**Kick-off: three-brush rollover wash gantry for trucks and buses**

A firm that rents wash equipment to bus and haulage depots wants a gantry that travels over a standing vehicle and brushes its roof, sides, front and rear. Drivers without training will run it, bump it and leave it out all year. After a contract ends it moves to the next depot. We plan 150 a year.

**Vehicles**
- Rigid trucks and buses at the EU limits: 4.0 m high, 2.55 m wide, 12 m long.
- 3.0 m clear width for mirrors when a vehicle drives in.
- A full wash in 8 minutes, 60 washes a day, 300 days a year, for eight years.

**Site**
- A flat concrete slab, 20 m by 6.5 m, with the lane down its middle. It may be drilled but not cut.
- 400 V three-phase. Installed power is 6.5 kW, including the depot's own water pump.
- Water at 3 bar, up to 120 l/min.
- Outdoors, with road salt, detergent and frost. Parked, it has to ride out a storm of 30 m/s.

**Moving it**
- The whole installation weighs at most 3.2 t and travels on a crane lorry with a 7 m bed.
- Two fitters put it up with that crane.

**Safety**
- People walk near it while it runs. Crushing gaps follow ISO 13854, or a device has to protect the person.

**Cost**
- Factory cost of €32,000 with everything that stands on the slab. The rental firm expects to pay about €60,000.

We are a steel fabrication shop with a small turning section. At this volume there is no money for moulds, castings or press tools, and our fitters adjust on site with hand tools only.

## Design

## What the lane and the weather ask

Three load cases size the machine:

- **Washing.** I allow 200 N of brush pressure. At a friction of 0.4 and a spinning radius of 0.5 m, that asks 40 N m of each brush.
- **A gust between washes.** 14 m/s is 120 Pa. On a resting side brush of 1.9 m² with a drag factor of 1.2 it pushes 275 N.
- **The parked storm.** 30 m/s is 550 Pa. On about 12 m² it pushes some 8 kN along the lane.

The life asked for is 60 washes × 8 minutes × 300 days × 8 years = 19,200 h.

## Layout choices

| Choice | Taken | Weighed against it | Why that loses |
|---|---|---|---|
| Legs | Twin columns at the rear, arms forward to the cross beam, light 50 mm front posts | Heavy columns at both ends | About 90 kg more for two 120 × 120 × 4 columns in place of the posts |
| Side brushes | Hung from above | Guided at the foot too | The foot guide would cross the lane |
| Traverse | One rack for both trolleys | A toothed belt for each | Both brushes pass the centre, so two long belts and tensioners would lie side by side |
| Roof lift | Belts, no counterweight | Counterweight | 150 kg more, with its own guides |
| Supply | Festoon on three masts | Energy chain on the slab | It would lie in dirt and ice, and no trough may be cut |
| Frame | Galvanised S235 | Stainless steel | Roughly €4/kg more on some 2 t: a quarter of the cost target |

## Rails, wheels and grip

Each rail is three 6 m lengths, so it fits the lorry. It is a welded section 55 mm high on a 120 mm foot, screwed to the slab. The right wheels guide, with a 55 mm tread on the 50 mm head. The left treads are 62 mm and take up gauge error.

The columns stand near the rear wheels, so those are driven. Two gearmotors give 90 N m each: 2 × 90 / 0.08 = 2,250 N. Rolling and starting need about 700 N. Grip is the real limit. With an estimated 9.3 kN on the rear wheels and a friction of 0.1 on soapy rails, it is 930 N.

In the storm, 8 kN at 2.5 m height tips with 20 kN m, and the weight holds 16. Hooks under the rail heads take the rest: 4 kN m / 2.25 m = 1.8 kN on two. A 25 mm bolt on each leg drops into a catch and takes 4 kN along the rail. That bends it with 4 kN × 67 mm / 1,534 mm³ = 175 MPa, close to the yield of 304, and play in the catches can load one bolt first. So it has to become thicker or be held nearer the catch.

## Side brushes that yield

Each brush hangs on a gimbal with four polyurethane springs. With the brush's weight they give about 170 N m a degree. They are squeezed only 2 mm, so at 2.2° two come free, and about 104 remain. The gust leans the brush 2.2 + (275 × 2.2 − 170 × 2.2) / 104 = 4.4°, inside the 5° range. Should creep take the squeeze, it is 5.8°, so the springs need a way to be reset. A tilt sensor reports the lean.

The parked storm pushes each brush with about 1.3 kN and would lean it some 26°. So two ratchet straps for each brush, not in the model yet, come with the gantry. At 1.2 m height one goes round the brush and the front post, the other round the brush and the lift's guide. Each takes up to 1.3 × 2.2 / 3.3 = 0.87 kN, which bends the post with 0.65 kN m / 8,340 mm³ = 78 MPa. They go on after the storm bolts are down and come off before these are drawn; while a bolt is down, the controller starts no brush and moves neither the trolleys nor the lift.

The spindle runs in two 6207 bearings, 169 mm apart. 200 N at mid-brush, 1.8 m below the lower bearing, loads that bearing with 2.3 kN. The upper one also carries about 1 kN of weight, which leaves it a life of some 100,000 h, so the seals will wear first. The 35 mm shaft sees 360 N m / 4,210 mm³ = 86 MPa, reversing at every turn. The 1 mm fillet at its shoulder about doubles that, so its fatigue in salt water has to be worked out before release.

A 0.25 kW gearmotor drives each trolley: 60 N m / 0.042 m = 1.4 kN. Gust, pressure and rolling together stay under 600 N. With the weight of both trolleys taken at mid-span, 2.9 kN bends the 180 × 180 × 4 beam 1.3 mm.

## Roof brush on four belts

The wet brush and its carriages weigh about 150 kg, or 1,470 N. A 0.75 kW worm gearmotor with a brake gives 135 N m, which is 2,030 N on the full coil of 66.5 mm radius. Two polyester belts, 28 × 2 mm, run up on each side. If one fails on the motor's side, its neighbour carries about 810 N, or 14 MPa. Both ends of the brush run in two bearings, so the core holds the carriages square on their round guides.

Each of the three brushes has the same type of gearmotor: 0.75 kW, 54 N m at 112 rpm.

## Materials and processes at 150 a year

| Pieces | Material | Process | What it asks of the shape |
|---|---|---|---|
| Rails, legs, beams, masts, brush cores | S235 | Sawn, laser-cut, welded, hot-dip galvanised | Vents and drains in hollows; rivet nuts set afterwards |
| Bridges, trolley bases, torque arms | S355 | Laser-cut, some folded; galvanised | Threads masked |
| Wheels, wheel axles, pinions | C45 | Turned; pinions hobbed | Keyed bores |
| Spindles, guides, spray pipes | 304 | Turned or sawn | Flanges welded on |
| Drums, bearing housings | 6061-T6 | Turned, anodised | Bearing seats in one pass |
| Rollers, idlers | Acetal | Turned from rod | Tread and bore in one chucking |
| Cabinets, doors | DC01 | Folded, powder-coated | Constant 1.5 mm shell and door sheet |
| Panels, ducts, cable trays | DX51D | Folded | No coating after cutting |
| Splash screens | Mesh fabric | Cut | Eyelets and straps |

Gearmotors, rack, bearings, brush segments, sensors, valves, festoon and switchgear are bought.

## Cables, water and frost

The festoon brings one cable and two 19 mm hoses to a tow arm. Energy chains feed the trolleys, and a looped conduit feeds the lift. The right cabinet holds the switchgear, the left one valves and dosing.

The 66 nozzles take 1.5 l/min each, 99 l/min in all. Through one hose that would run at 5.8 m/s; through two it is 2.9 m/s. Frost valves drain the risers, and air blows out the lines.

## People beside a moving gantry

A leg needs 180 mm. At the far end the end switch leaves 190 mm after braking. At home the gantry creeps in and stops 260 mm short, and the end switch behind the home sensor trips 10 mm later. After a full stop of 69 mm, 250 − 69 = 181 mm remain; with home only 190 mm short it would be 111 mm. The masts are harder. The screen passes them at 230 mm, and a body needs 500. Moving them out by 270 mm would put their feet, now 3.18 m from the lane's centre, off the slab. So safety edges lead the right screen past the masts, and trip cords run ahead of both legs.

From 225 mm/s I estimate a stop on soapy rails of 14 mm delay plus 225² / (2 × 460) = 55 mm braking, 69 mm in all. The front edge gives 82 mm along the rail. The 13 mm in reserve are too few for a windy site, so the travel inverter holds every site to 150 mm/s, where a stop takes 14 × 150 / 225 + 150² / (2 × 460) = 34 mm.

The lift's carriages come down on buffers, where a leg needs its 180 mm too. Their lower sensor trips 200 mm above these: at 135 mm/s the same delay takes 14 × 135 / 225 = 8 mm, which leaves the brake 12 mm. The sensor looks at the cheek beside its window, so it sees steel right down to the buffers.

## Putting it up and moving on

1. Anchor rails and masts, and hang the festoon.
2. Stand each leg with its wheels and drive, and fit the hooks. Alone on its rail it can tip, so a push-pull prop, clamped to the front column and screwed to the slab in the lane, holds it until both beams are bolted. The crane lets go of the leg only when the prop is fixed. The fitters bring two such props.
3. Crane in the cross beam with its trolleys (eight M16 and four M12), then the rear beam (eight M12).
4. Fit the guides with their carriages, then the roof brush, then the hoist and its belts.
5. Fit the spray pipes and hang the side brushes; add cabinets, screens and cables.

The top segment of a side brush is in two halves. With them off, four M10 screws free the core from its spindle.

## Check against the brief

- **Height 4.0 m:** met with the roof brush raised, 4.19 m at its underside. At the height drawn it leaves only about 25 mm, so the controller ends every wash with the brush raised and leaves it there.
- **Width 2.55 m:** met; the roof brush is 2.84 m wide.
- **Length 12 m:** met by calculation. 14.64 m of travel, less 0.97 m between brush rows and 0.5 m of spinning brush at each end, leaves 12.67 m.
- **Mirrors 3.0 m:** met; 3.36 m between the resting side brushes.
- **Wash in 8 minutes:** about 5 with travel at 225 mm/s, so at most 5 × 225 / 150 = 7.5 at the 150 mm/s that the inverter allows; to be tested.
- **19,200 h:** met for the brush bearings; spindle fatigue to be worked out, belts and rollers to be tested.
- **Slab:** met; 18.2 m long, and 3.18 m of the 3.25 m to its edge.
- **Power 6.5 kW:** met; 4.24 kW of motors and 0.24 kW of control leave 2 kW for the pump.
- **Water:** 99 l/min is inside the limit. With every line open the hoses may lose about 1 bar; to be tested.
- **Salt, detergent and frost:** to be tested.
- **Untrained drivers and bumps:** not shown. What the 16 mm guard hoops and the posts bear from a vehicle has to be calculated, and the controls tried with drivers.
- **Storm:** missed if it comes before someone has let down the bolts and strapped the side brushes, which would lean far past their 5° range. With both done, hooks and straps hold by estimate along the lane; to be tested. The bolts have hardly any reserve, and wind across the lane, square to the straps, is still to be worked out.
- **Weight 3.2 t, 7 m bed:** met by estimate; 2.8 t, longest piece 6 m.
- **Two fitters and a crane:** to be tested at the first site, as is adjusting with hand tools only.
- **ISO 13854:** met by estimate at both rail ends in calm air, and under the lift's carriages; at the masts it rests on the safety edges, to be tested. The roof brush gives up 170 mm of reach for the room under its carriages, and the side brushes cover that.
- **€32,000:** not costed; the parts list has to be priced first. Galvanised mild steel, one type of drive for all three brushes and no moulds serve it.

Weak spots: a gust of 14 m/s pushes the whole gantry with about 1.7 kN, more than its 930 N of grip on soapy rails, so washing has to stop well below that wind. A wind meter on the last mast reports to the controller, which sends the gantry home above a set limit. That limit has to be worked out: at 5 m/s the wind's 1.7 × (5 / 14)² = 0.22 kN and the 700 N for rolling and starting just fit the grip, but many working days bring more wind. The bolts are let down by hand and have to drop at home by themselves; what draws and frees them has to be worked out. The lift has no fall catch beyond its belts and brake. An overspeed brake, as on roller doors, has to go on the free end of the hoist shaft. It has to hold 1,470 N × 66.5 mm = 98 N m; the torque of the catch has to be worked out, and so does another way for the two hoses that pass 74 mm beyond that end.

The model that follows has neither bolts that drop by themselves nor the overspeed brake. Both hold up its release, and so do the wind limit and the proof of the spindles, because each keeps someone from being hurt.

design.py (build123d, millimetres) builds the pieces and their assembly, and ends with product, the parts list, where each made piece names the folder of its shop programs. Its other words: bodies: what moves as one, the first standing still; joins: how the copies of a body hold; joints: a tree, each at 0 in the pose drawn; stops: copies that meet at the end of a range; couples: gears, screws, belts and cables; cables: drawn only; order: each copy with the way it comes from, and how far; show: about six seconds of the product at work; stands: false if it is held, hung or bolted down; mounted: what a wall, door or bench holds; bends: pressed aside as the other moves; yearly: how many are made in a year; spec: the ratings, loads, sizes and flows of such a product; drives: what moves each axis; tools: tool points with their payload. Part 1 of 6:

FILE: design.py
"""Three-brush rollover wash gantry for trucks and buses. x runs across the bay, y along the rails, from the screen posts to the columns."""

import math
from collections import defaultdict
from contextlib import contextmanager

from build123d import *


X, Y, Z = Vector(1, 0, 0), Vector(0, 1, 0), Vector(0, 0, 1)
LOW = (Align.CENTER, Align.CENTER, Align.MIN)
SIDES = {-1: "left", 1: "right"}
CLEAR = {4: 4.5, 5: 5.5, 6: 6.6, 8: 9, 10: 11, 12: 13.5, 16: 17.5}  # ISO 273 clearance holes
PITCH = {3: 0.5, 4: 0.7, 5: 0.8, 6: 1, 8: 1.25, 10: 1.5, 12: 1.75, 16: 2}
NOZZLE_THREAD, NOZZLE_PITCH = 13.157, 1.337  # G1/4
VALVE_THREAD, VALVE_PITCH = 20.955, 1.814  # G1/2
VENT, SMALL_VENT = 14, 8  # vents and drains for the zinc bath
PLATE, PAD, LUG, THIN = 10, 15, 8, 1.5  # stock thicknesses


def rhs(w, h, wall):
    return {"type": "box", "w": w, "h": h, "wall": wall, "r": 2 * wall}


def pipe(d, wall):
    return {"type": "tube", "d": d, "wall": wall}


def flat(w, h):
    return {"type": "rect", "w": w, "h": h}


def grid(a, b):
    return [(i * a / 2, j * b / 2) for i in (-1, 1) for j in (-1, 1)]


def ring(d, count, start=0):
    return [(d / 2 * math.cos(math.radians(start + k * 360 / count)), d / 2 * math.sin(math.radians(start + k * 360 / count))) for k in range(count)]


# Axes
RAIL_X = 1925
SIDE_Y = 570  # side brushes and cross beam
ROOF_Y, ROOF_Z = 1540, 4360  # roof brush, as drawn
LIFT_LOW, LIFT_HIGH, LIFT_SWITCHED, LIFT_FOOT = 600, 4560, 30, 200  # the buffers; sensors stop the lift so far before the upper ones, and before the lower ones, where a leg needs room
STROKE = 2000  # of each trolley
TILT = 5

# Rails
RAIL_LENGTH, RAIL_COUNT, RAIL_END = 6000, 3, 2820
RAIL_FOOT, RAIL_WEB, RAIL_HEAD = flat(120, 10), flat(10, 30), flat(50, 15)
RAIL_NECK = RAIL_FOOT["h"] + RAIL_WEB["h"]
RAIL_TOP = RAIL_NECK + RAIL_HEAD["h"]
RAIL_START = RAIL_END - RAIL_COUNT * RAIL_LENGTH
ANCHORS = [(42 * (-1) ** k, 100 + 1160 * k) for k in range(6)]
RAIL_DOWEL = (8, 40)  # joins the heads of two lengths
RAIL_STOP = (150, 185, 20)
FLAG, FLAG_X, FLAG_GAP = (110, 58, 10), 53, 6  # target of a home sensor
CLEAT, CLEAT_T = (90, 155, 45), 5  # limit flags and storm catches: web and edge from the rail's middle, height
LIMIT_FLAG_LENGTH, CATCH_LENGTH = 300, 200  # a flag stays under its end switch right up to the rail stop
CLEAT_X, STORM_Y, STORM_PIN, STORM_STROKE = 122, 1300, 25, 45
FOOT_GAP, BRAKING = 190, 70  # at both ends the buffers stay so far from the rail stops: room for a leg, ISO 13854, and for a stop on wet rails

# Masts and festoon
MAST, MAST_TOP, MAST_X = rhs(100, 100, 4), 5680, 2790
MAST_YS = (-2900, -8900, -14900)
MAST_FOOT, MAST_INSET = (460, 560), 70
MAST_ANCHORS = [(-35, 440), (340, -35), (340, 440), (110, 110)]
MAST_GUSSET = (330, 260)
MAST_ARM, MAST_ARM_LENGTH, SOCKET_HOLE = rhs(40, 40, 3), 310, 25
FESTOON_X, FESTOON_Z, FESTOON_END = 2630, 4955, -1400
C_RAIL, C_SLOT = (70, 80, 3), 20
C_LENGTHS = (2000, 6000, 6000)
SLEEVE_WALL = 4
SADDLE_DROP, SADDLE_R, SADDLE_W, SADDLE_STEM = 255, 150, 110, 30
STRANDS, TOW_CLAMP = ((18, -45), (30, -20), (30, 20)), (110, 40, 46)  # the cable and both hoses: diameter, and place across the saddle
CARRIER_YS, CARRIER_PITCH, FEED_Y = (-2480, -6700, -10950), 350, -14500  # gathered, the cable trolleys stand buffer to buffer
HORN, HORN_D, HORN_R, HORN_X = (140, 510, 315), 20, 40, -85  # pushes the cable trolleys: across, forward, up
SUPPLY, SUPPLY_Z, SUPPLY_SCREWS, SUPPLY_GLAND = (200, 260, 110), 1000, 300, (55, 50, 20)
TERMINAL, TERMINAL_Z, TERMINAL_STOP = (200, 260, 80), 1500, (55, -85)
INLET, INLET_Z, INLET_PORT = (90, 260, 110), 960, (22, 75, 30)
WIND_METER, WIND_SCREWS = (50, 80, 110), [(0, -32), (0, 32)]  # on the last mast: its foot, and the height of its neck
EARTH_Z = 400  # earth studs on masts and columns

# Bogies and wheels
BOGIE_W, BOGIE_T, BOGIE_LOW, BOGIE_TOP = 190, 5, 72, 250
BOGIE_FRONT, BOGIE_REAR = -50, 2330
IDLE_Y, DRIVE_Y = 110, 2180
WHEEL_D, WHEEL_FLANGE, WHEEL_TREAD, WHEEL_W, WHEEL_HUB = 160, 184, 55, 84, 94  # the right wheels guide the gantry
WIDE_TREAD = 62  # the left ones float, and take up the error of the gauge
FLANGE_LEAD, SHIM = 3, (30, 42, 2.5)  # the flanges open outward; shims take up the bogie's error of width
AXLE_Z = RAIL_TOP + WHEEL_D / 2
AXLE_HALF, AXLE_SLOT = BOGIE_W / 2 - BOGIE_T - 2, 36
HOOK_SCREWS, HOOK_GAP, HOOK_SIDE, HOOK_LOW = [(-52, 100), (-52, 150)], 4, 10, 25  # the gap under the head is set in slots
BUFFER_Z = 195
HOOP_X, HOOP_REACH, HOOP_ZS, HOOP_R, HOOP_D = 48, 230, (85, 235), 40, 16
BARRIER, BARRIER_Y, BARRIER_Z, BARRIER_SCREWS = (130, 95, 45), -335, 150, 50
BARRIER_ARM, BARRIER_GRIP = (330, 70, 6), 11
TRIP_SWITCH, TRIP_Y, TRIP_SCREWS, TRIP_EYE = (50, 110, 34), -365, [(-12, 0), (12, 0)], 18
TRIP_ARM, TRIP_Z = {"type": "round", "d": 16}, 4600
LIMIT_X, LIMIT_YS, LIMIT_D, LIMIT_LOW, LIMIT_LENGTH, LIMIT_TAB_Z = 121, (1330, 1830), 30, 55, 80, 100  # end switches on the inside of the right bogie
STORM_BODY, STORM_Z, STORM_SCREWS = (50, 100), 110, 90

# Standard parts
UCF_SIDE, UCF_BOLTS, UCF_FLANGE, UCF_HUB, UCF_HIGH, UCF_RING = 108, 83, 14, 31, 40.2, 39.7  # UCF206
GRUB_Z, GRUB_WAYS = UCF_HIGH - 4.5, ring(2, 3, 30)[:2]
BOGIE_BOLTS = [(y + a, AXLE_Z + b) for y in (IDLE_Y, DRIVE_Y) for a, b in grid(UCF_BOLTS, UCF_BOLTS)]
UCP_HIGH, UCP_BOLTS, UCP_FOOT = 42.9, 121, (165, 48, 17)  # UCP206
BORE, SEAT, FIT = 30, 25, 0.02  # bearing and gearbox bores; h7 comes off the shaft
KEY_W, KEY_H, KEY_DEEP, KEY_RISE, KEY_LONG, KEY_SHORT = 8, 7, 4, 3.3, 50, 25  # DIN 6885 A
BUFFER_D, BUFFER_H, BUFFER_STUD = 40, 70, 8
MOUNT_H = 30  # rubber mounts of the torque arms
SENSOR, SENSOR_SCREWS = 40, [(-13, 0), (13, 0)]
HOME_Z, TOP_SENSOR_X, SENSOR_PLATE = BOGIE_LOW + SENSOR / 2 + 2, 1987, (1967, 2030, 50)
END_WASHER = (36, 4)
PLUG_HEAD, PLUG_DEEP = 4, 16  # tube plugs
RIVET_HOLE, RIVET_THREAD = {6: 9, 8: 11}, {6: (4, 11), 8: (5, 13.5)}  # rivet nuts: where the thread starts and ends under the face

# Shaft-mounted worm gearmotors, size 63; heights are taken along the shaft from the wall that carries the lugs
WORM_OFFSET, WORM_MID, WORM_FACE, WORM_HUB, WORM_SPIGOT, WORM_PCD = 63, 83, 53, 56, 80, 95
TRAVEL_MOTOR, BRUSH_MOTOR, HOIST_MOTOR = (140, 285), (158, 250), (158, 320)  # IEC 71 with brake, IEC 80, IEC 80 with brake
MOTOR_FLANGE, MOTOR_GLAND = 95, 245
ARM_T, ARM_REACH, ARM_MOUNT, ARM_TAB, ARM_HOLES = 6, 115, 60, 50, 8
TRAVEL_LEAN = 360 / ARM_HOLES  # the travel motors lean one hole to the rear, so that their brakes clear the cabinets
ARM_RING, ARM_W, TAB_HOLE = 124, 2 * MOUNT_H, ARM_MOUNT - (WORM_MID - WORM_FACE)
DRIVE_END = [(BORE - FIT, WORM_MID - WORM_HUB), (SEAT - FIT, WORM_MID + WORM_HUB - 2)]
DRIVE_KEY = WORM_MID + 4
END_TAP = 26

# Legs
FRONT_COLUMN, FRONT_COLUMN_Y = rhs(120, 120, 4), 1810
REAR_COLUMN, REAR_COLUMN_Y = rhs(120, 80, 4), 2010
COLUMN_TOP = 4810
COLUMN_OUT = RAIL_X + REAR_COLUMN["w"] / 2
COLUMN_IN = RAIL_X - REAR_COLUMN["w"] / 2
COLUMN_FRONT = FRONT_COLUMN_Y - FRONT_COLUMN["h"] / 2
COLUMN_BACK = REAR_COLUMN_Y + REAR_COLUMN["h"] / 2
GUSSET, HEEL, GUSSET_X = (165, 250), (80, 100), 45
BATTEN, BATTEN_ZS = (180, 100), (1300, 2450, 3600)
UPPER_CHORD, LOWER_CHORD, LOWER_CHORD_Z = rhs(80, 60, 4), rhs(80, 100, 4), 4590
UPPER_CHORD_Z = COLUMN_TOP - UPPER_CHORD["h"] / 2
CHORD_X = COLUMN_OUT + UPPER_CHORD["w"] / 2
CHORD_OUT = COLUMN_OUT + UPPER_CHORD["w"]
CHORD_POST_Y = 1460
TOP_SENSOR = Vector(TOP_SENSOR_X, ROOF_Y, LOWER_CHORD_Z - LOWER_CHORD["h"] / 2 - LUG - SENSOR)
WEB_T, WEB_ZS, WEB_LENGTH, WEB_EAR = 6, (4560, 4800, 4920), 300, 75
POST, POST_TOP, LINK, LINK_Z = rhs(50, 50, 3), 4770, rhs(40, 40, 3), 4735
LINK_VENT = 25  # the link drains so far from the post that shuts its end
CARRIER, CARRIER_LENGTH, STAY_LENGTH, TOW_LENGTH, TOW_Z = rhs(50, 50, 4), 520, 340, 830, 4450
CARRIER_Y = COLUMN_BACK + CARRIER["h"] / 2

# Cross beam, track and rear beam
BEAM, BEAM_Z, BEAM_HALF = rhs(180, 180, 4), 4760, 2120
BEAM_LOW, BEAM_TOP = BEAM_Z - BEAM["h"] / 2, BEAM_Z + BEAM["h"] / 2
BEAM_FRONT, BEAM_BACK = SIDE_Y - BEAM["w"] / 2, SIDE_Y + BEAM["w"] / 2
BEAM_BOLTS, BEAM_PAD = grid(130, 90), 20
LINK_PAD, LINK_BOLTS = (130, 90), [(-45, 0), (45, 0)]
CHORD_START = BEAM_BACK + BEAM_PAD + PLATE
SPACER, SPACER_Y = rhs(30, 30, 3), 58
TRACK = {"type": "channel", "w": 90, "h": 50, "wall": 5}
TRACK_Z = BEAM_LOW - SPACER["h"] - TRACK["w"] / 2
TRACK_LOW = TRACK_Z - TRACK["w"] / 2
END_BOLTS = [(-55, -50), (55, -50)]
MODULE, TEETH, BACKLASH = 4, 21, 0.8
RACK, RACK_GAPS, RACK_Y = flat(30, 30), 281, -74
RACK_HALF, RACK_BAR, RACK_SUNK, RACK_SCREWS = 1775, flat(12, 20), 7, [480 * k - 1680 for k in range(8)]
BEAM_DRAIN, BEAM_DRAINS = 25, (-2090, -700, 700, 2090)
PITCH_R = MODULE * TEETH / 2
PINION_DROP = 1  # the teeth stay free when the trolley lifts in the play of its rollers
PINION_Z = TRACK_LOW - RACK["h"] + MODULE - PITCH_R - PINION_DROP
BLOCK, BLOCK_LENGTH, BLOCK_Y = flat(60, 20), 40, 12
REAR_BEAM = rhs(80, 100, 3)
REAR_BEAM_Z = COLUMN_TOP + 2 * PAD + REAR_BEAM["h"] / 2
REAR_BEAM_TOP = REAR_BEAM_Z + REAR_BEAM["h"] / 2
REAR_BOLTS = grid(70, 130)
SIGN, SIGN_Z, SIGN_SCREWS = (410, 190, 2), 4745, grid(380, 110)

# Trolleys and heads; u runs outward from the brush's axis
SPINE, SPINE_LENGTH, SPINE_U, WHEELBASE = rhs(60, 100, 4), 450, -100, 340
BASE_Z, BASE_HALF = 4508, 92
SPINE_Z = BASE_Z + LUG + SPINE["h"] / 2
ROLLER_D, ROLLER_FLANGE, ROLLER_IN, ROLLER_OUT = 78.5, 95, 30.3, 78
ROLLER_Z = TRACK_LOW + TRACK["wall"] + ROLLER_D / 2
PIN, PIN_PLAY, CLIP_GROOVE = 20, 0.2, (19, 1.3)  # DIN 471 20 x 1.2
PINION_U, PINION_HUB, PINION_BOSS = -235, (6, 14, 39), 48
GEAR_FLANGE, GEAR_SPIGOT, GEAR_BOLTS = 140, 95, grid(116, 116)
PIVOT_Z, CROSS, EYE_T, EYE_R, BUSH = 4467, flat(60, 40), 12, 22, (16, 18, 24, 1)
CROSS_TAP = 21
EYE_AT = CROSS["w"] / 2 + BUSH[3] + 0.5
CENTRING, CENTRING_D, CENTRING_FREE = grid(104, 116), 50, 84
HOME_SENSOR, TILT_SENSOR_U = (104, 58), -125
FLAG_Z = BASE_Z - SENSOR - FLAG_GAP - FLAG[2]
CHAIN_TRAY, CHAIN_TRAY_XS = {"type": "channel", "w": 70, "h": 40, "wall": 3}, (710, 1860)  # the energy chains lie behind the track
CHAIN, CHAIN_R, CHAIN_FIXED, CHAIN_U, DRIVER_W = 30, 80, 740, -190, 26
CHAIN_V, CHAIN_Z = (BEAM["w"] + CHAIN_TRAY["w"]) / 2, TRACK_LOW + CHAIN_TRAY["wall"] + CHAIN / 2
JUNCTION, JUNCTION_AT, JUNCTION_SCREWS = (110, 56, 50), (-262, 64), [(-45, 0), (45, 0)]
GLANDS, GLAND_OUTSIDE = [(-32, 14, 24), (0, 14, 24), (32, 14, 24), (-16, 39, 16), (16, 39, 16)], 14  # one for each cable: along, over the base, across
BRIDGE_T, BRIDGE_IN, BRIDGE_HIGH, BRIDGE_HALF, BRIDGE_W = 6, 150, 166, 215, 160
BRIDGE_BOLTS = grid(386, 100)
DECK_W = 180
DECK_Z = 2 * PIVOT_Z - BASE_Z - BRIDGE_HIGH
BALL = (35, 72, 17)  # 6207
SEAL, TOP_SEAL, SEAL_LEAD = (45, 62, 8), (30, 47, 7), (42, 4.5)  # DIN 3760 AS, and the cone that leads the lip on to its land
SEAL_COVER, WEEP, BALL_FLOAT = 10, 4, 4
HOUSING_D, HOUSING_LENGTH, HOUSING_LIP, HOUSING_PCD = 104, 200, 14, 88
HOUSING_LOW = -PLATE - HOUSING_LENGTH
BALL_LOW, BALL_HIGH = HOUSING_LOW + HOUSING_LIP, -PLATE - BALL[2]

# Brushes
CORE, CORE_LOW, CORE_TOP = pipe(121, 4), 330, 3975
CORE_PLUG, BRUSH_FLANGE, BRUSH_PCD, PILOT = 20, 120, 90, 40
CORE_BEVEL = CORE["wall"]  # the plugs' welds are as thick as the core's wall
HUB_D, HUB_CONE, HUB_BEVEL, SHOULDER_R = 58, 30, 6, 1  # the brush shafts swell toward their flanges
BAND, BANDS, FIRST_HEM = 295, 11, 260
SIDE_R, TUFT, TUFTS, BACKING, DROOP = 245, 44, 20, 65, 400
TOP_HEM = FIRST_HEM + BANDS * BAND
DOME = [(-1, 1), (295, 0.93), (495, 0.83), (615, 0.69), (680, 0.53), (707, 0.37)]  # height over the hem, share of the full radius
SEGMENT_SCREW, FOOT_SCREW, TOP_SCREW = 550, 200, 430
SIDE_SEGMENTS = [  # piece, its hem, its screw over the hem
    ("Foot segment", FIRST_HEM, FOOT_SCREW),
    *[(f"{('Orange', 'Blue')[k % 2]} side segment", FIRST_HEM + k * BAND, SEGMENT_SCREW) for k in range(BANDS)],
]
ROOF_R, ROOF_BAND, ROOF_BANDS, ROOF_FLARE = 325, 300, 9, 70
ROOF_HALF = ROOF_BANDS * ROOF_BAND / 2

# Lift
GUIDE, GUIDE_X, GUIDE_LOW, GUIDE_TOP = pipe(60.3, 3.6), 1905, 380, 4850
GUIDE_BOLTS = [(-10, -70), (-10, 70)]
LIFT_BUFFER = (45, 65)
CHEEK_GAP, CHEEK_HALF, CHEEK_LOW, CHEEK_HIGH, CHEEK_WINDOW = 80, 100, -150, 195, 80
SHEAVE_D, SHEAVE_GROOVE, SHEAVE_Y, SHEAVE_ZS = 68, 30.4, 55, (-105, 150)
SHEAVE_ROOT = SHEAVE_Y - GUIDE["d"] / 2 - 0.03
BELT_ANCHOR, SLEEVE_BORE = (-119, 40), 12  # each sleeve floats 1 mm on its bolt, and is clamped with its roller on the guide
CHEEK_PINS = [(side * SHEAVE_Y, z) for z in SHEAVE_ZS for side in (-1, 1)] + [BELT_ANCHOR]
CHEEK_IN = GUIDE_X - CHEEK_GAP / 2 - PLATE
DECK_X = CHEEK_IN - BRIDGE_HIGH
HOIST_Y, HOIST_Z, HOIST_TUBE = 840, COLUMN_TOP + PAD + UCP_HIGH, pipe(48.3, 3)
HOIST_WALL = CHORD_OUT + WEB_T
DRUM_CORE, DRUM_FLANGE, DRUM_HUB, DRUM_LENGTH = 80, 160, 54, 100
RIB, GROOVE = 6, 30
REEL_W = 3 * RIB + 2 * GROOVE
REEL_IN = GUIDE_X - REEL_W / 2
BELT_T, BELT_PIN_R, BELT_FLAT, MEAN_COIL = 2, 34, 27, 112  # pin and sewn eyes lie on a flat, inside the core's circle
SLACK_Y, SLACK_Z = 1290, 4760  # slack-belt switches
LOW_SENSOR = Vector(TOP_SENSOR_X, ROOF_Y - (CHEEK_HALF + CHEEK_WINDOW / 2) / 2, LIFT_LOW + LIFT_FOOT + CHEEK_LOW)  # beside the cheek's window it sees steel down to the buffers
BELT_XS = [GUIDE_X + side * (RIB + GROOVE) / 2 for side in (-1, 1)]
STUB_COLLAR, STUB_PLUG = 15, 60
IDLER_D, IDLER_FLANGE, IDLER_Z = 90, 104, 4898
IDLER_Y = ROOF_Y + BELT_ANCHOR[0] - (IDLER_D + BELT_T) / 2
CONDUIT, HOLDER_REACH, CONDUIT_XS, CONDUIT_ZS = 30, 25, (1955, 1770), (2670, ROOF_Z + 60)  # its fixed and its moving end
FITTING_D, FITTING_TAIL = 32, 7  # M32 x 1.5, EN 60423
COVER_LUG_Y, COVER_OVER, COVER_TOP, COVER_SCREW = 1000, 65, 4975, 4940

# Splash screens
FRAME, SCREEN_X, SCREEN_ZS, MID_RAIL_Z = rhs(30, 30, 2), 2495, (220, 4730), 2360
SCREEN_SLANT, SCREEN_TAPER = 25, 2  # degrees from x and from y
SCREEN_LUG, SCREEN_LUG_HOLES = (40, 100, 5), (-38, -70)
POST_OUT, BOGIE_OUT = RAIL_X + POST["w"] / 2, RAIL_X + BOGIE_W / 2
TRIP_X = RAIL_X - (POST["w"] + TRIP_ARM["d"]) / 2
SLANT = Vector(math.cos(math.radians(SCREEN_SLANT)), math.sin(math.radians(SCREEN_SLANT)), 0)
SLANT_OUT = Vector(SLANT.Y, -SLANT.X, 0)
FLANK = Vector(-math.sin(math.radians(SCREEN_TAPER)), math.cos(math.radians(SCREEN_TAPER)), 0)
FLANK_OUT = Vector(FLANK.Y, -FLANK.X, 0)
SLANT_START = Vector(POST_OUT + SCREEN_LUG[2], 0, 0)
SLANT_LENGTH = (SCREEN_X - SLANT_START.X) / SLANT.X
SCREEN_CORNER = SLANT_START + SLANT * SLANT_LENGTH
FLANK_LENGTH = (REAR_COLUMN_Y - SCREEN_CORNER.Y) / FLANK.Y
SCREEN_REAR = SCREEN_CORNER + FLANK * FLANK_LENGTH
LOW_SLANT_CUT = (BOGIE_OUT - POST_OUT) / SLANT.X
CORNER_MITRE, REAR_MITRE = (90 + SCREEN_TAPER - SCREEN_SLANT) / 2, (90 - SCREEN_TAPER) / 2
MESH_T, MESH_GAP, MESH_FRONT, MESH_CLIP, EYELET, EYELET_IN = 1, 30, 45, (110, 190), (12, 13, 21.5, 1), 20  # eyelet: bore, tube, rim, rim's height
MESH_ZS = (SCREEN_ZS[0] + MESH_GAP, SCREEN_ZS[1] - MESH_GAP)
SLANT_TIES, SIDE_TIES = (240, 520), [160 + 360 * k for k in range(5)]
EDGE_TIES = [620 + 530 * k for k in range(8)]
STRAP, STRAP_IN = (8, 2), 4.4
UPRIGHT_BACK, CLOTH_WASHER = 9, (18, 1.6)  # ISO 7093 M6
# Safety edges lead the right leg past the masts. Each switches within 10 mm and gives 90 more, further than the gantry slides on wet rails
EDGE, EDGE_Z, EDGE_PAD, EDGE_STAY, EDGE_STAY_ZS = (40, 130, 1700), EDGE_TIES[1], 3, 290, (350, 1950)
EDGE_SCREWS = [z - EDGE_Z for z in EDGE_TIES[:3]]

# Plugs close the open ends of the tubes
TUBE_PLUGS = {"Arm plug": MAST_ARM, "Post plug": POST, "Carrier plug": CARRIER, "Upper chord plug": UPPER_CHORD, "Lower chord plug": LOWER_CHORD, "Rear beam plug": REAR_BEAM, "Guide plug": GUIDE,
              "Edge bar plug": FRAME}

# Spray pipes
SPRAY, TAB, TAB_REACH = pipe(33.7, 3.2), (30, 6), 80
RISER_LENGTH, RISER_Z = 4100, 330
RISER_NOZZLES = [260 + 375 * k for k in range(11)]
RISER_TABS = (530, 2380, 4230)
ARCH_SEAT, ARCH_REACH, ARCH_RISE, ARCH_HALF, ARCH_FEED = 4740, 217, 9, 1940, 1690
ARCH_SCREWS = (0, 40)  # down from its seat
ARCH_WAY = Vector(0, -1, 0).rotate(Axis.X, -ARCH_RISE)
ARCH_CENTRE = Z * ARCH_SEAT + ARCH_WAY * ARCH_REACH
MANIFOLD_HALF, MANIFOLD_TABS, MANIFOLD_FEED = 1600, 1440, -1350
MANIFOLD_CENTRE, MANIFOLD_AIM = Vector(0, REAR_COLUMN_Y - TAB_REACH, REAR_BEAM_TOP - SPRAY["d"] / 2), Vector(0, -1, -1).normalized()
TOP_NOZZLES = [400 * k for k in range(-3, 4)]
SPIGOT_D, SPIGOT_BORE, SPIGOT_PILOT, SPIGOT_COLLAR, SPIGOT_TAIL = 20, 14, 5, 3, 40
SOCKET_D, SOCKET_IN, SOCKET_OUT, CAP_T = 18, 5, 6, 10  # weld-in sockets of the nozzles, and the risers' tapped caps
LANCE, LANCE_LENGTH, LANCE_LEG, LANCE_R, LANCE_REACH = pipe(17.2, 2.9), 1260, 70, 40, 280
LANCE_ZS, LANCE_BRACKETS, HOSE_BRACKET_Z, LANCE_INLET, LANCE_TAP = (1526, 3408), 553, 4438, 330, 12
ELBOW_WAY = Vector(0, 1, 2).normalized()
SPLITTER, SPLITTER_X, SPLITTER_SCREWS = (120, 50, 30), -60, 90

# Cabinets and ducts
CABINET, CABINET_X, CABINET_LOW = (550, 229, 1680), 2125, 515
CABINET_Y = COLUMN_BACK + CARRIER["h"]
CABINET_Z = CABINET_LOW + CABINET[2] / 2
CABINET_BOLTS = grid(450, 1480)
LID_T, RIM, DOOR_DEEP, DOOR_GAP = 2, 25, 11, 2
GASKET, GASKET_IN = (12, 14, 1.5), 13  # hollow profile: wide, high, wall. Squeezed 2.5 it pushes back with 35 N/m, 75 N at the locks
DOOR_SWING = {-1: 250, 1: 254}  # until it meets the screen or the cabinet's side
HINGE_D, HINGE_LENGTH, HINGE_FLAG, HINGE_ZS = 16, 80, (12, 2), (-690, 0, 690)
LOCK_AT, LOCK_D, LOCK_DEEP, STOP_AT = [(222, -450), (222, 450)], 22, 15, (0, 150)
TONGUE_T, TONGUE_W, TONGUE_RAMP = 4, 19, (7.5, 3)  # the ramps draw the door in
TONGUE_BACK = LOCK_DEEP + 0.1 + TONGUE_T
PANEL_T, PANEL_RISE, PANEL_HALF, PANEL_FOOT, PANEL_HIGH = 2, 20, 205, 243, 1560
ENTRY, ENTRY_Y, ENTRY_PITCH, ENTRY_SCREWS = (190, 84, 12), 52, 37, [(-86, 0), (86, 0)]
ENTRY_HOLES = [(ENTRY_PITCH * (i - 1.5), ENTRY_PITCH * (j - 0.5)) for j in range(2) for i in range(4)]
DUCT, DUCT_LOW, DUCT_STAYS, DUCT_SCREWS = (160, 95, 2000), 2280, (2400, 4180), 100
DUCT_TIES = [(x, z) for z in (400, 1000, 1600) for x in (-45, -15, 15, 45)]
TRAY, TRAY_Z, TRAY_SCREWS = (190, 95, 1800), 4848, [(x, 65) for x in (150, 900, 1650)]
DIN, DIN_LENGTH, DIN_ZS, DIN_SCREWS = (35, 7.5, 1), 390, (660, 530, 370, 190, -50, -300), 360  # EN 60715
BOARD, BOARD_AT, BOARD_HOLE, BOARD_HOLES, STANDOFF = (120, 80, 1.6), (110, -470), 3.2, grid(110, 70), 10
CHANNEL_XS, SUPPLY_X, TERMINAL_PITCH = (-38, -14, 10), 32, 5  # first pins of the board's terminals
HEADER, HEADER_LENGTH, HEADER_Z, HEADER_OFF, VALVE_XS = rhs(50, 50, 5), 290, 400, 50, (-100, 0, 100)
HEADER_FOOT, INLET_XS = (70, 3, 30), (-25, 25)
VALVE_HIGH, INJECTOR_HIGH, INJECTOR_FLATS, DOSED = 75, 35, 27, (1, 2)  # cleaner goes into the lances' line, drying aid into the rear arch's; the front arch has clear water
PUMP, PUMP_AT, PUMP_SCREWS = (100, 130, 110), [(-140, 60), (140, 60)], 150
CAN, CAN_XS, CAN_Y, CAN_NECK = (150, 170, 720), (-170, 170), 115, 20
WET_BOX, WET_BOX_AT = (160, 80, 70), (0, -20)
WET_GLANDS = [(26 * i - 65, z, 22) for z in (18, 52) for i in range(6)]
SHELL_EARTH, DOOR_EARTH = (170, -60), (-190, -60)  # y and z on the side wall, x and z on the door

# Thin walls take their screws in rivet nuts, set after galvanising: section, then thread, wall and (across, along)
POST_BRACKETS = [z + side * LANCE_BRACKETS for z in LANCE_ZS for side in (-1, 1)] + [HOSE_BRACKET_Z]
FRAME_SCREWS = [z + hole for z in (MID_RAIL_Z, SCREEN_ZS[1]) for hole in SCREEN_LUG_HOLES]
CHEEK_SCREWS = [(y, SCREEN_ZS[0] + z) for y in (LOW_SLANT_CUT * SLANT.Y, REAR_COLUMN_Y) for z in SCREEN_LUG_HOLES]
STORM_SEATS = [(STORM_Y + side * STORM_SCREWS / 2, STORM_Z + STORM_BODY[1] / 2) for side in (-1, 1)]
RIVET_NUTS = {
    "Mast": (MAST, *[(8, out, [(0, z - PLATE + side * SUPPLY_SCREWS / 2) for side in (-1, 1)]) for out, z in ((Y, INLET_Z), (X, SUPPLY_Z), (X, TERMINAL_Z))]),
    "Corner upright": (FRAME, (6, X, [(0, z - SCREEN_ZS[0] - FRAME["h"] / 2) for z in EDGE_TIES])),
    "Edge bar": (FRAME, (6, X, [(0, EDGE[2] / 2 + z) for z in EDGE_SCREWS])),
    "Front column": (FRONT_COLUMN, (6, -Y, [(0, z - BOGIE_TOP) for z in RISER_TABS])),
    "Rear column": (REAR_COLUMN, (6, X, [(0, z - BOGIE_TOP) for z in FRAME_SCREWS])),
    "Post": (POST, (6, X, [(0, z - BOGIE_TOP) for z in POST_BRACKETS + FRAME_SCREWS]), (6, -X, [(0, z - BOGIE_TOP) for z in (*RISER_TABS, *(ARCH_SEAT - down for down in ARCH_SCREWS))])),
    "Cabinet carrier": (CARRIER, (8, Y, [(0, CABINET_X - COLUMN_IN + x) for x, _ in CABINET_BOLTS[::2]])),
    "Duct stay": (CARRIER, (6, Y, [(0, CABINET_X - COLUMN_IN + side * DUCT_SCREWS / 2) for side in (-1, 1)])),
    "Cross beam": (BEAM, (6, X, [(SIGN_Z - BEAM_Z + b, a) for a, b in SIGN_SCREWS]), (6, Y, [(0, -SPLITTER_X + side * SPLITTER_SCREWS / 2) for side in (-1, 1)])),
    "Rear beam": (REAR_BEAM, (6, Y, [(0, z) for z in (-MANIFOLD_TABS, 0, MANIFOLD_TABS)]), (6, X, [(TRAY_Z + up - REAR_BEAM_Z, side * along) for along, up in TRAY_SCREWS for side in (-1, 1)])),
    "Side core": (CORE, (6, Y, [(0, hem + screw - CORE_LOW) for _, hem, screw in SIDE_SEGMENTS]), *[(6, out, [(0, TOP_HEM + TOP_SCREW - CORE_LOW)]) for out in (Y, -Y)]),
    "Roof core": (CORE, (6, Y, [(0, ROOF_BAND * (k - ROOF_BANDS // 2)) for k in range(ROOF_BANDS)])),
}


# ---------------------------------------------------------------- Features that many pieces share


def at(point, z=Z, x=None):
    """A place by its origin and axes."""
    return Location(Plane(origin=Vector(point), z_dir=z, x_dir=x))


def section(stock):
    """The cross-section of a length of stock."""
    with BuildSketch() as cut:
        if stock["type"] == "tube":
            Circle(stock["d"] / 2)
            Circle(stock["d"] / 2 - stock["wall"], mode=Mode.SUBTRACT)
        elif stock["type"] == "round":
            Circle(stock["d"] / 2)
        elif stock["type"] == "box":
            RectangleRounded(stock["w"], stock["h"], stock["r"])
            RectangleRounded(stock["w"] - 2 * stock["wall"], stock["h"] - 2 * stock["wall"], stock["r"] - stock["wall"], mode=Mode.SUBTRACT)
        elif stock["type"] == "channel":
            Rectangle(stock["w"], stock["h"], align=(Align.CENTER, Align.MIN))
            with Locations((0, stock["wall"])):
                Rectangle(stock["w"] - 2 * stock["wall"], stock["h"], align=(Align.CENTER, Align.MIN), mode=Mode.SUBTRACT)
        else:
            Rectangle(stock["w"], stock["h"])
    return cut.sketch


def outline(points, corner=0):
    """A polygon with rounded corners."""
    with BuildSketch() as shape:
        Polygon(*points, align=None)
        if corner:
            fillet(shape.vertices(), corner)
    return shape.sketch


def oblong(x0, x1, y0, y1, corner=0):
    return outline([(x0, y0), (x1, y0), (x1, y1), (x0, y1)], corner)


def folded(points, t, r):
    """Sheet of thickness t along a middle line, with the inside radius r at each bend."""
    p = [Vector(q) for q in points]
    ways = [(b - a).normalized() for a, b in zip(p, p[1:])]
    edges, ends = [], []
    for off in (t / 2, -t / 2):
        here = first = p[0] + Z.cross(ways[0]) * off
        for corner, a, b in zip(p[1:], ways, ways[1:]):
            back = (r + t / 2) * math.tan(math.radians(a.get_angle(b)) / 2)
            start, end = corner - a * back + Z.cross(a) * off, corner + b * back + Z.cross(b) * off
            edges += [Edge.make_line(here, start), Edge.make_tangent_arc(start, a, end)]
            here = end
        last = p[-1] + Z.cross(ways[-1]) * off
        edges.append(Edge.make_line(here, last))
        ends.append((first, last))
    return Face(Wire(edges + [Edge.make_line(a, b) for a, b in zip(*ends)]))


def stepped(start, steps, bore=0, edge=0.5):
    """Half the section of a turned piece along z: steps are (diameter, where it ends); both ends have a lead-in."""
    points, z = [], start
    for d, end in steps:
        points += [(d / 2, z), (d / 2, end)]
        z = end
    (r0, _), (r1, _) = points[0], points[-1]
    points = [(r0 - edge, start), (r0, start + edge), *points[1:-1], (r1, z - edge), (r1 - edge, z)]
    inside = [(bore / 2 + edge, z), (bore / 2, z - edge), (bore / 2, start + edge), (bore / 2 + edge, start)] if bore else [(0, z), (0, start)]
    return Plane.XZ * outline(points + inside)


def holes(d, points):
    """Through holes along z."""
    with Locations(*points):
        Hole(d / 2)


def drill(d, depth, along, points):
    """Holes that start at the points and run along a direction."""
    with Locations(*[at(p, along) for p in points]):
        Cylinder(d / 2, depth, align=LOW, mode=Mode.SUBTRACT)


def on_wall(stock, out, places):
    """Points on the wall of a hollow section that faces out; places are (across, along)."""
    half = (stock["d"] if stock["type"] == "tube" else stock["w" if out.X else "h"]) / 2
    return [out * half + (Y if out.X else X) * across + Z * along for across, along in places]


def wall_holes(stock, d, out, places):
    drill(d, stock["d"] / 2 if stock["type"] == "tube" else stock["wall"] + 1, -out, on_wall(stock, out, places))


def rivet_holes(piece):
    stock, *rows = RIVET_NUTS[piece]
    for d, out, places in rows:
        wall_holes(stock, RIVET_HOLE[d], out, places)


def blind_tap(d, depth, points, along=-Z):
    """Tapped blind holes: the thread, and the core hole that runs on under it."""
    drill(d, depth, along, points)
    core, reach = round(d - PITCH[d], 1), depth + 3 * PITCH[d]
    drill(core, reach, along, points)
    with Locations(*[at(Vector(p) + along * reach, along) for p in points]):
        Cone(core / 2, 0, 0.3 * core, align=LOW, mode=Mode.SUBTRACT)


def keyway(d, middle, length=KEY_LONG):
    """A closed keyway in the +x side of a shaft."""
    with BuildSketch(Plane(origin=(d / 2 - KEY_DEEP, 0, middle), x_dir=Z, z_dir=X)) as slot:
        SlotOverall(length, KEY_W)
    extrude(slot.sketch, KEY_H, dir=X, mode=Mode.SUBTRACT)


def hub_keyway(d, start, end):
    extrude(Plane.XY.offset(start) * oblong(0, d / 2 + KEY_RISE, -KEY_W / 2, KEY_W / 2), end - start, dir=Z, mode=Mode.SUBTRACT)


def drive_end():
    """Keyway and end thread of a shaft that carries a worm gearmotor."""
    keyway(SEAT, DRIVE_KEY)
    blind_tap(10, END_TAP, [(0, 0, DRIVE_END[-1][1])])


def sawn(stock, length, start=0, end=0, vents=0):
    """A length of stock along z, with mitres if it has any; one that is welded shut has a vent so far from each end."""
    with BuildPart() as bar:
        over = stock.get("w", 0) if start or end else 0
        extrude(Plane.XY.offset(-over) * section(stock), length + 2 * over, dir=Z)
        if over:
            for z, mitre, keep in ((0, start, Keep.TOP), (length, end, Keep.BOTTOM)):
                split(bisect_by=Plane(origin=(0, 0, z), z_dir=(-math.tan(math.radians(mitre)), 0, 1)), keep=keep)
        if vents:
            wall_holes(stock, SMALL_VENT, -X, [(0, vents), (0, length - vents)])
    return bar.part


def gusset(foot, high):
    with BuildPart() as plate:
        extrude(outline([(12, 0), (foot, 0), (foot, 15), (15, high), (0, high), (0, 12)]), LUG, dir=Z)
    return plate.part


# ---------------------------------------------------------------- Rails, masts and festoon


def make_rail_foot():
    with BuildPart() as foot:
        extrude(section(RAIL_FOOT), RAIL_LENGTH)
        drill(CLEAR[12], RAIL_FOOT["h"], -Y, [(across, RAIL_FOOT["h"] / 2, along) for across, along in ANCHORS])
    return foot.part


def make_rail_web():
    return sawn(RAIL_WEB, RAIL_LENGTH)


def make_rail_head():
    d, long = RAIL_DOWEL
    with BuildPart() as head:
        extrude(section(RAIL_HEAD), RAIL_LENGTH)
        for z, way in ((0, Z), (RAIL_LENGTH, -Z)):
            drill(d, long / 2 + 1, way, [(0, 0, z)])
            with Locations(at(Z * z + way * (long / 2 + 1), way)):
                Cone(d / 2, 0, 0.3 * d, align=LOW, mode=Mode.SUBTRACT)
    return head.part


def make_rail_dowel():
    """ISO 2338."""
    d, long = RAIL_DOWEL
    with BuildPart() as dowel:
        revolve(stepped(-long / 2, [(d, long / 2)], edge=1))
    return dowel.part


def cleat(long, hole=0):
    """Lies on the slab against a rail's foot; x points away from the rail."""
    (web, edge, high), t = CLEAT, CLEAT_T
    with BuildPart() as plate:
        extrude(Plane.XZ * folded([(RAIL_FOOT["w"] / 2, t / 2), (web - t / 2, t / 2), (web - t / 2, high - t / 2), (edge, high - t / 2)], t, t), long / 2, both=True)
        if hole:
            holes(hole, [(CLEAT_X, 0)])
    return plate.part


def make_limit_flag():
    return cleat(LIMIT_FLAG_LENGTH)


def make_storm_catch():
    return cleat(CATCH_LENGTH, STORM_PIN + 9)


def make_rail_stop():
    with BuildPart() as stop:
        extrude(outline([(0, 0), (RAIL_STOP[0], 0), (RAIL_STOP[0], 20), (40, RAIL_STOP[1]), (0, RAIL_STOP[1])], 3), RAIL_STOP[2], dir=Z)
    return stop.part


def make_home_flag():
    with BuildPart() as flag:
        extrude(oblong(-FLAG[0] / 2, FLAG[0] / 2, 0, FLAG[1], 2), FLAG[2])
    return flag.part


def make_anchor():
    with BuildPart() as screw:
        Cylinder(13, 2, align=LOW)
        with BuildSketch():
            RegularPolygon(7.5, 6, major_radius=False)
        extrude(amount=10)
        with Locations((0, 0, -PLATE)):
            Cylinder(6, PLATE, align=LOW)
    return screw.part


def make_mast():
    with BuildPart() as mast:
        extrude(section(MAST), MAST_TOP - PLATE - LUG)
        rivet_holes("Mast")
        wall_holes(MAST, VENT, -X, [(0, FESTOON_Z + (C_RAIL[1] + MAST_ARM["h"]) / 2 + PAD - PLATE)])
    return mast.part


def make_mast_foot():
    with BuildPart() as foot:
        extrude(oblong(-MAST_INSET, MAST_FOOT[0] - MAST_INSET, -MAST_INSET, MAST_FOOT[1] - MAST_INSET, 10), PLATE)
        holes(CLEAR[12], MAST_ANCHORS)
        holes(2 * VENT, [(0, 0)])
    return foot.part


def make_mast_gusset():
    return gusset(*MAST_GUSSET)


def make_mast_cap():
    with BuildPart() as cap:
        extrude(oblong(-MAST["w"] / 2, MAST["w"] / 2, -MAST["h"] / 2, MAST["h"] / 2, MAST["r"]), LUG)
        holes(5, WIND_SCREWS)
        holes(VENT, [(0, 0)])
    return cap.part


def make_mast_arm():
    with BuildPart() as arm:
        extrude(section(MAST_ARM), MAST_ARM_LENGTH)
        for d, wall in ((CLEAR[10], -Y), (SOCKET_HOLE, Y)):
            wall_holes(MAST_ARM, d, wall, [(0, MAST_X - MAST["w"] / 2 - FESTOON_X)])
    return arm.part


def c_section(grow, wall, slot):
    with BuildSketch() as shape:
        RectangleRounded(C_RAIL[0] + 2 * grow, C_RAIL[1] + 2 * grow, 4 + grow)
        RectangleRounded(C_RAIL[0] + 2 * (grow - wall), C_RAIL[1] + 2 * (grow - wall), 4 + grow - wall, mode=Mode.SUBTRACT)
        if slot:
            with Locations((0, -C_RAIL[1] / 2)):
                Rectangle(slot, 20, mode=Mode.SUBTRACT)
    return shape.sketch


def make_festoon_track(length=C_LENGTHS[1]):
    with BuildPart() as track:
        extrude(c_section(0, C_RAIL[2], C_SLOT), length)
    return track.part


def make_short_festoon_track():
    return make_festoon_track(C_LENGTHS[0])


def make_track_joiner():
    with BuildPart() as joiner:
        extrude(c_section(SLEEVE_WALL, SLEEVE_WALL, 2 * C_SLOT), 130, both=True)
        with Locations(*[at((0, C_RAIL[1] / 2 + SLEEVE_WALL, z), Y) for z in (-95, -35, 35, 95)]):  # its clamping screws
            Cylinder(8, 9, align=LOW)
    return joiner.part


def make_track_hanger():
    with BuildPart() as hanger:
        extrude(c_section(SLEEVE_WALL, SLEEVE_WALL, 2 * C_SLOT), 30, both=True)
        extrude(oblong(-20, 20, C_RAIL[1] / 2 + 1, C_RAIL[1] / 2 + PAD), 20, both=True)
        drill(10, PAD, -Y, [(0, C_RAIL[1] / 2 + PAD, 0)])
    return hanger.part


def make_track_stop():
    with BuildPart() as stop:
        extrude(oblong(C_RAIL[2] - C_RAIL[0] / 2, C_RAIL[0] / 2 - C_RAIL[2], C_RAIL[2] - C_RAIL[1] / 2, C_RAIL[1] / 2 - C_RAIL[2], 3), 30)
    return stop.part


def saddle(ears):
    """The plate that hangs under the festoon track, and the bow that the hoses lie on."""
    extrude(Plane.YZ * outline([*ears, (-SADDLE_STEM, -120), (-SADDLE_STEM, -SADDLE_DROP - 3), (SADDLE_STEM, -SADDLE_DROP - 3), (SADDLE_STEM, -120), *[(-y, z) for y, z in ears[::-1]]], 8), 4, both=True)
    with BuildSketch(Plane.YZ) as bow:
        with Locations((0, -SADDLE_DROP - SADDLE_R)):
            Circle(SADDLE_R)
            Circle(SADDLE_R - 25, mode=Mode.SUBTRACT)
        with Locations((0, -SADDLE_DROP - 35)):
            Rectangle(2 * SADDLE_R, 70, mode=Mode.INTERSECT)
    extrude(bow.sketch, SADDLE_W / 2, both=True)


def make_cable_trolley():
    wheel = C_RAIL[1] - 2 * C_RAIL[2] - 0.2
    with BuildPart() as trolley:
        saddle([(-130, 20), (-130, -55)])
        with Locations(at((0, 0, 0), Y)):  # its buffers
            Cylinder(9, CARRIER_PITCH)
        with Locations(*[at((0, y, -0.1), X) for y in (-85, 85)]):
            Cylinder(10, 40)
        with Locations(*[at((x, y, -0.1), X) for x in (-21, 21) for y in (-85, 85)]):
            Cylinder(wheel / 2, 19.6)
    return trolley.part


def make_festoon_clamp():
    with BuildPart() as clamp:
        saddle([(-60, -C_RAIL[1] / 2 - 1), (-60, -70)])
        extrude(Plane.XZ * c_section(SLEEVE_WALL, SLEEVE_WALL, 0), 60, both=True)
    return clamp.part


def mast_box(size):
    """A housing with an ear above and below."""
    extrude(oblong(-size[0] / 2, size[0] / 2, -size[1] / 2, size[1] / 2, 12), size[2])
    extrude(oblong(-25, 25, -SUPPLY_SCREWS / 2 - 15, SUPPLY_SCREWS / 2 + 15, 6), 4)
    holes(CLEAR[8], [(0, side * SUPPLY_SCREWS / 2) for side in (-1, 1)])


def make_supply_box():
    x, z, long = SUPPLY_GLAND
    with BuildPart() as box:
        mast_box(SUPPLY)
        with Locations((0, 0, SUPPLY[2])):  # the isolator's handle
            Cylinder(32, 8, align=LOW)
            Box(14, 70, 28, align=LOW)
        with Locations(*[at((a, b, z), Y * math.copysign(1, b)) for a, b in grid(2 * x, SUPPLY[1])]):  # glands: festoon and terminal above, mains and earth below
            Cylinder(16, long, align=LOW)
    return box.part


def make_operating_terminal():
    across, z, long = SUPPLY_GLAND
    with BuildPart() as box:
        mast_box(TERMINAL)
        with BuildSketch(Plane.XY.offset(TERMINAL[2])):  # display
            with Locations((0, 75)):
                RectangleRounded(150, 70, 4)
        extrude(amount=-2, mode=Mode.SUBTRACT)
        with Locations(*[(30 * k - 75, 15, TERMINAL[2]) for k in range(6)]):  # programme and jog keys
            Box(22, 22, 2, align=LOW)
        with Locations(*[(x, y, TERMINAL[2]) for x, y in ((-60, -35), (-5, -35), (-60, -85), (-5, -85))]):  # start, stop, key switch, reset
            Cylinder(15, 12, align=LOW)
        drill(LOCK_D, 13, -Z, [(*TERMINAL_STOP, TERMINAL[2])])
        with Locations(*[at((across, side * TERMINAL[1] / 2, z), Y * side) for side in (-1, 1)]):  # glands: supply box below, wind meter above
            Cylinder(12, long, align=LOW)
    return box.part


def make_water_inlet():
    x, z, long = INLET_PORT
    with BuildPart() as box:
        mast_box(INLET)
        with Locations(*[at((a, b, z), Y * math.copysign(1, b)) for a, b in grid(2 * x, INLET[1])]):  # couplings: the festoon hoses above, water main and blow-out air below
            Cylinder(18, long, align=LOW)
        with Locations((0, -60, INLET[2])):  # the strainer's bowl
            Cylinder(32, 50, align=LOW)
    return box.part


def make_wind_meter():
    """Ultrasonic, without cups that could freeze; its plug points along x."""
    wide, long, high = WIND_METER
    with BuildPart() as meter:
        extrude(oblong(-wide / 2, wide / 2, -long / 2, long / 2, 4), 4)
        Cylinder(20, high, align=LOW)
        with Locations((0, 0, high)):
            Cylinder(25, 30, align=LOW)
        with Locations(at((0, 0, 20), X)):  # M12 plug
            Cylinder(7, 40, align=LOW)
        holes(CLEAR[5], WIND_SCREWS)
    return meter.part


def make_push_horn():
    """Rises beside the hoses and reaches over them, to meet the stem of the first cable trolley."""
    across, forward, up = HORN
    with BuildPart() as horn:
        with BuildLine() as path:
            FilletPolyline((0, 0, 0), (0, 0, up), (0, -forward, up), (across, -forward, up), radius=HORN_R)
        with BuildSketch():
            Circle(HORN_D / 2)
        sweep(path=path.line)
    return horn.part


# ---------------------------------------------------------------- Standard parts


def make_bolt(d, length):
    """ISO 4017."""
    across, head = {4: (7, 2.8), 5: (8, 3.5), 6: (10, 4), 8: (13, 5.3), 10: (16, 6.4), 12: (18, 7.5), 16: (24, 10)}[d]
    with BuildPart() as bolt:
        with BuildSketch():
            RegularPolygon(across / 2, 6, major_radius=False)
        extrude(amount=head)
        with Locations((0, 0, -length)):
            Cylinder(d / 2, length, align=LOW)
    return bolt.part

def make_cap_screw(d, length):
    """ISO 4762."""
    head, key = {3: (5.5, 2.5), 5: (8.5, 4), 6: (10, 5)}[d]
    with BuildPart() as screw:
        Cylinder(head / 2, d, align=LOW)
        with Locations((0, 0, -length)):
            Cylinder(d / 2, length, align=LOW)
        with BuildSketch(Plane.XY.offset(d)):
            RegularPolygon(key / 2, 6, major_radius=False)
        extrude(amount=-0.55 * d, mode=Mode.SUBTRACT)
    return screw.part


def make_set_screw(d, length):
    """ISO 4026."""
    with BuildPart() as screw:
        with Locations((0, 0, -length)):
            Cylinder(d / 2, length, align=LOW)
        with BuildSketch():
            RegularPolygon(d / 4, 6, major_radius=False)
        extrude(amount=-d / 2, mode=Mode.SUBTRACT)
    return screw.part


def make_nut(d):
    """ISO 4032."""
    across, high = {3: (5.5, 2.4), 5: (8, 4.7), 6: (10, 5.2), 10: (16, 8.4)}[d]
    with BuildPart() as nut:
        with BuildSketch():
            RegularPolygon(across / 2, 6, major_radius=False)
            Circle(d / 2, mode=Mode.SUBTRACT)
        extrude(amount=high)
    return nut.part


def make_tube_plug(name):
    stock = TUBE_PLUGS[name]
    tube = section(stock).face()
    with BuildPart() as plug:
        extrude(Face(tube.outer_wire()), PLUG_HEAD, dir=Z)
        extrude(Face(tube.inner_wires()[0]), PLUG_DEEP, dir=-Z)
        extrude(Face(tube.inner_wires()[0].offset_2d(-2)), PLUG_DEEP, dir=-Z, mode=Mode.SUBTRACT)
    return plug.part


def make_rivet_nut(d):
    start, end = RIVET_THREAD[d]
    with BuildPart() as nut:
        with Locations((0, 0, -end)):
            Cylinder(RIVET_HOLE[d] / 2, end, align=LOW)
        Hole(d / 2)
        drill(CLEAR[d], start, -Z, [(0, 0, 0)])
    return nut.part


def make_earth_stud():
    with BuildPart() as stud:
        Cylinder(8, 1, align=LOW)
        Cylinder(3, 13, align=LOW)
    return stud.part


def make_earth_lug():
    with BuildPart() as lug:
        Cylinder(6, 1, align=LOW)
        extrude(oblong(0, 14, -3, 3), 1)
        with Locations(at((12, 0, 3), X)):
            Cylinder(3, 10, align=LOW)
        Hole(3.2)
    return lug.part


def make_hose_end():
    """The end of a 19 mm hose, where it is pushed over a tail."""
    with BuildPart() as end:
        Cylinder(13.5, SPIGOT_TAIL, align=LOW)
        Hole(9.4)
        drill(20.3, 8, -Z, [(0, 0, SPIGOT_TAIL)])
    return end.part


def make_hose_clip():
    with BuildPart() as clip:
        Cylinder(14.2, 9)
        with Locations((17.5, 0, 0)):  # its worm
            Box(8, 18, 9)
        Hole(13.3)
    return clip.part


def make_tow_clamp():
    wide, long, high = TOW_CLAMP
    with BuildPart() as clamp:
        extrude(oblong(-wide / 2 - 8, wide / 2 - 8, -long / 2, long / 2, 4), high)
        for d, x in STRANDS:
            drill(d + 0.4, long, Y, [(x, -long / 2, high / 2)])
    return clamp.part


def washer(bore, d, t):
    with BuildPart() as disc:
        Cylinder(d / 2, t, align=LOW)
        Hole(bore / 2)
    return disc.part


def make_washer():
    return washer(13, 24, 2.5)


def make_cloth_washer():
    return washer(6.4, *CLOTH_WASHER)


def make_shim_pack():
    return washer(*SHIM)


def make_end_washer():
    with BuildPart() as washer:
        Cylinder(END_WASHER[0] / 2, END_WASHER[1], align=LOW)
        Hole(CLEAR[10] / 2)
    return washer.part


def make_key(length=KEY_LONG):
    with BuildPart() as key:
        with BuildSketch():
            SlotOverall(length, KEY_W)
        extrude(amount=KEY_H)
    return key.part


def make_short_key():
    return make_key(KEY_SHORT)


def circlip(groove, band, lug, t):
    with BuildPart() as clip:
        with BuildSketch():
            Circle(groove / 2 + band)
            with Locations((-lug * 0.9, -groove / 2 - lug / 2), (lug * 0.9, -groove / 2 - lug / 2)):
                Circle(lug / 2)
            Circle(groove / 2, mode=Mode.SUBTRACT)
            with Locations((0, -groove / 2)):
                Rectangle(0.8 * lug, 4 * lug, mode=Mode.SUBTRACT)
        extrude(amount=t)
    return clip.part


def make_circlip_20():
    return circlip(CLIP_GROOVE[0], 2.6, 4, 1.2)


def make_circlip_35():
    return circlip(33, 3.9, 5.6, 1.5)


def make_flange_bearing():
    with BuildPart() as housing:
        extrude(oblong(-UCF_SIDE / 2, UCF_SIDE / 2, -UCF_SIDE / 2, UCF_SIDE / 2, (UCF_SIDE - UCF_BOLTS) / 2), UCF_FLANGE)
        with Locations((0, 0, UCF_FLANGE)):
            Cone(39.5, 36.8, UCF_HUB - UCF_FLANGE, align=LOW)
        with Locations(at((0, 0, 23), -Y)):  # grease nipple
            Cylinder(3, 47, align=LOW)
        Cylinder(28, 17, mode=Mode.SUBTRACT)
        with Locations((0, 0, 27.5)):
            Cylinder(28, UCF_HUB, align=LOW, mode=Mode.SUBTRACT)
        Hole(UCF_RING / 2 + 0.05)
        holes(12, grid(UCF_BOLTS, UCF_BOLTS))
    return housing.part


def make_bearing_insert():
    with BuildPart() as insert:
        revolve(stepped(2.1, [(UCF_RING, UCF_HIGH)], BORE, 0.6))
        for way in map(Vector, GRUB_WAYS):
            drill(6, UCF_RING / 2, way, [(0, 0, GRUB_Z)])
    return insert.part


def make_pillow_block():
    """The shaft runs along z as in the flange bearing, so that both take the same insert; the foot lies toward -y."""
    with BuildPart() as housing:
        extrude(Plane(origin=(0, -UCP_HIGH, 18), x_dir=X, z_dir=Y) * oblong(-UCP_FOOT[0] / 2, UCP_FOOT[0] / 2, -UCP_FOOT[1] / 2, UCP_FOOT[1] / 2, 14), UCP_FOOT[2], dir=Y)
        with BuildSketch(Plane.XY.offset(18)):
            Circle(41)
            Polygon((-46, 8 - UCP_HIGH), (46, 8 - UCP_HIGH), (41, 0), (-41, 0), align=None)
        extrude(amount=14.5, both=True)
        with Locations(at((0, 0, 18), Y)):  # grease nipple
            Cylinder(3, 48, align=LOW)
        with Locations((0, 0, 3.5), (0, 0, 32.5)):
            Cylinder(28, 12, mode=Mode.SUBTRACT)
        Hole(UCF_RING / 2 + 0.05)
        drill(17, UCP_FOOT[2], Y, [(side * UCP_BOLTS / 2, -UCP_HIGH, 18) for side in (-1, 1)])
    return housing.part


def make_ball_bearing_outer_ring():
    with BuildPart() as outer:
        revolve(stepped(0, [(BALL[1], BALL[2])], 47, 1))
        with Locations((0, 0, 0), (0, 0, BALL[2])):  # the seals lie a little deep
            Cylinder(31, 2, mode=Mode.SUBTRACT)
    return outer.part


def make_ball_bearing_inner_ring():
    with BuildPart() as inner:
        revolve(stepped(0, [(46.9, BALL[2])], BALL[0], 1))
    return inner.part


def lip_seal(shaft, bore, w):
    a, b = shaft / 2, bore / 2 + 0.15  # its rubber rim is 0.3 over the bore
    with BuildPart() as seal:
        revolve(Plane.XZ * outline([(a, 0), (b, 0), (b, w), (b - 2, w), (b - 2, 2), (a + 3, 2), (a + 3, w - 1), (a, w - 1), (a, w - 2), (a + 1.2, 2.5), (a, 1)]))
    return seal.part


def make_shaft_seal():
    return lip_seal(*SEAL)


def make_top_seal():
    return lip_seal(TOP_SEAL[0] - FIT, *TOP_SEAL[1:])


def buffer(d, high):
    with BuildPart() as block:
        Cylinder(d / 2, high, align=LOW)
        with Locations((0, 0, -BUFFER_STUD)):
            Cylinder(4, BUFFER_STUD, align=LOW)
    return block.part


def make_stop_buffer():
    return buffer(BUFFER_D, BUFFER_H)


def make_centring_spring():
    """At its free length."""
    return buffer(CENTRING_D, CENTRING_FREE)


def make_stud_mount():
    with BuildPart() as mount:
        Cylinder(BUFFER_D / 2, MOUNT_H, align=LOW)
        with Locations((0, 0, -ARM_T - 8)):
            Cylinder(4, ARM_T + 8, align=LOW)
        drill(8, 10, -Z, [(0, 0, MOUNT_H)])
    return mount.part


def make_tapped_mount():
    with BuildPart() as mount:
        Cylinder(BUFFER_D / 2, MOUNT_H, align=LOW)
        drill(8, 10, Z, [(0, 0, 0)])
        drill(8, 10, -Z, [(0, 0, MOUNT_H)])
    return mount.part


def make_sensor():
    with BuildPart() as sensor:
        extrude(oblong(-SENSOR / 2, SENSOR / 2, -SENSOR / 2, SENSOR / 2, 3), SENSOR)
        with Locations(at((0, SENSOR / 2, SENSOR / 2), Y)):  # M12 plug, keyed
            Cylinder(7, 12, align=LOW)
        holes(CLEAR[5], SENSOR_SCREWS)
        drill(10, 7, -Z, [(*p, SENSOR) for p in SENSOR_SCREWS])
    return sensor.part


def junction_box(size, glands):
    with BuildPart() as box:
        extrude(oblong(-size[0] / 2, size[0] / 2, -size[1] / 2, size[1] / 2, 6), size[2])
        for x, z, d in glands:
            with Locations(at((x, size[1] / 2, z), Y)):
                Cylinder(d / 2, GLAND_OUTSIDE, align=LOW)
        holes(CLEAR[5], JUNCTION_SCREWS)
        drill(10, size[2] - 8, -Z, [(*p, size[2]) for p in JUNCTION_SCREWS])
    return box.part


def make_junction_box():
    return junction_box(JUNCTION, GLANDS)


def make_wet_junction_box():
    return junction_box(WET_BOX, WET_GLANDS)
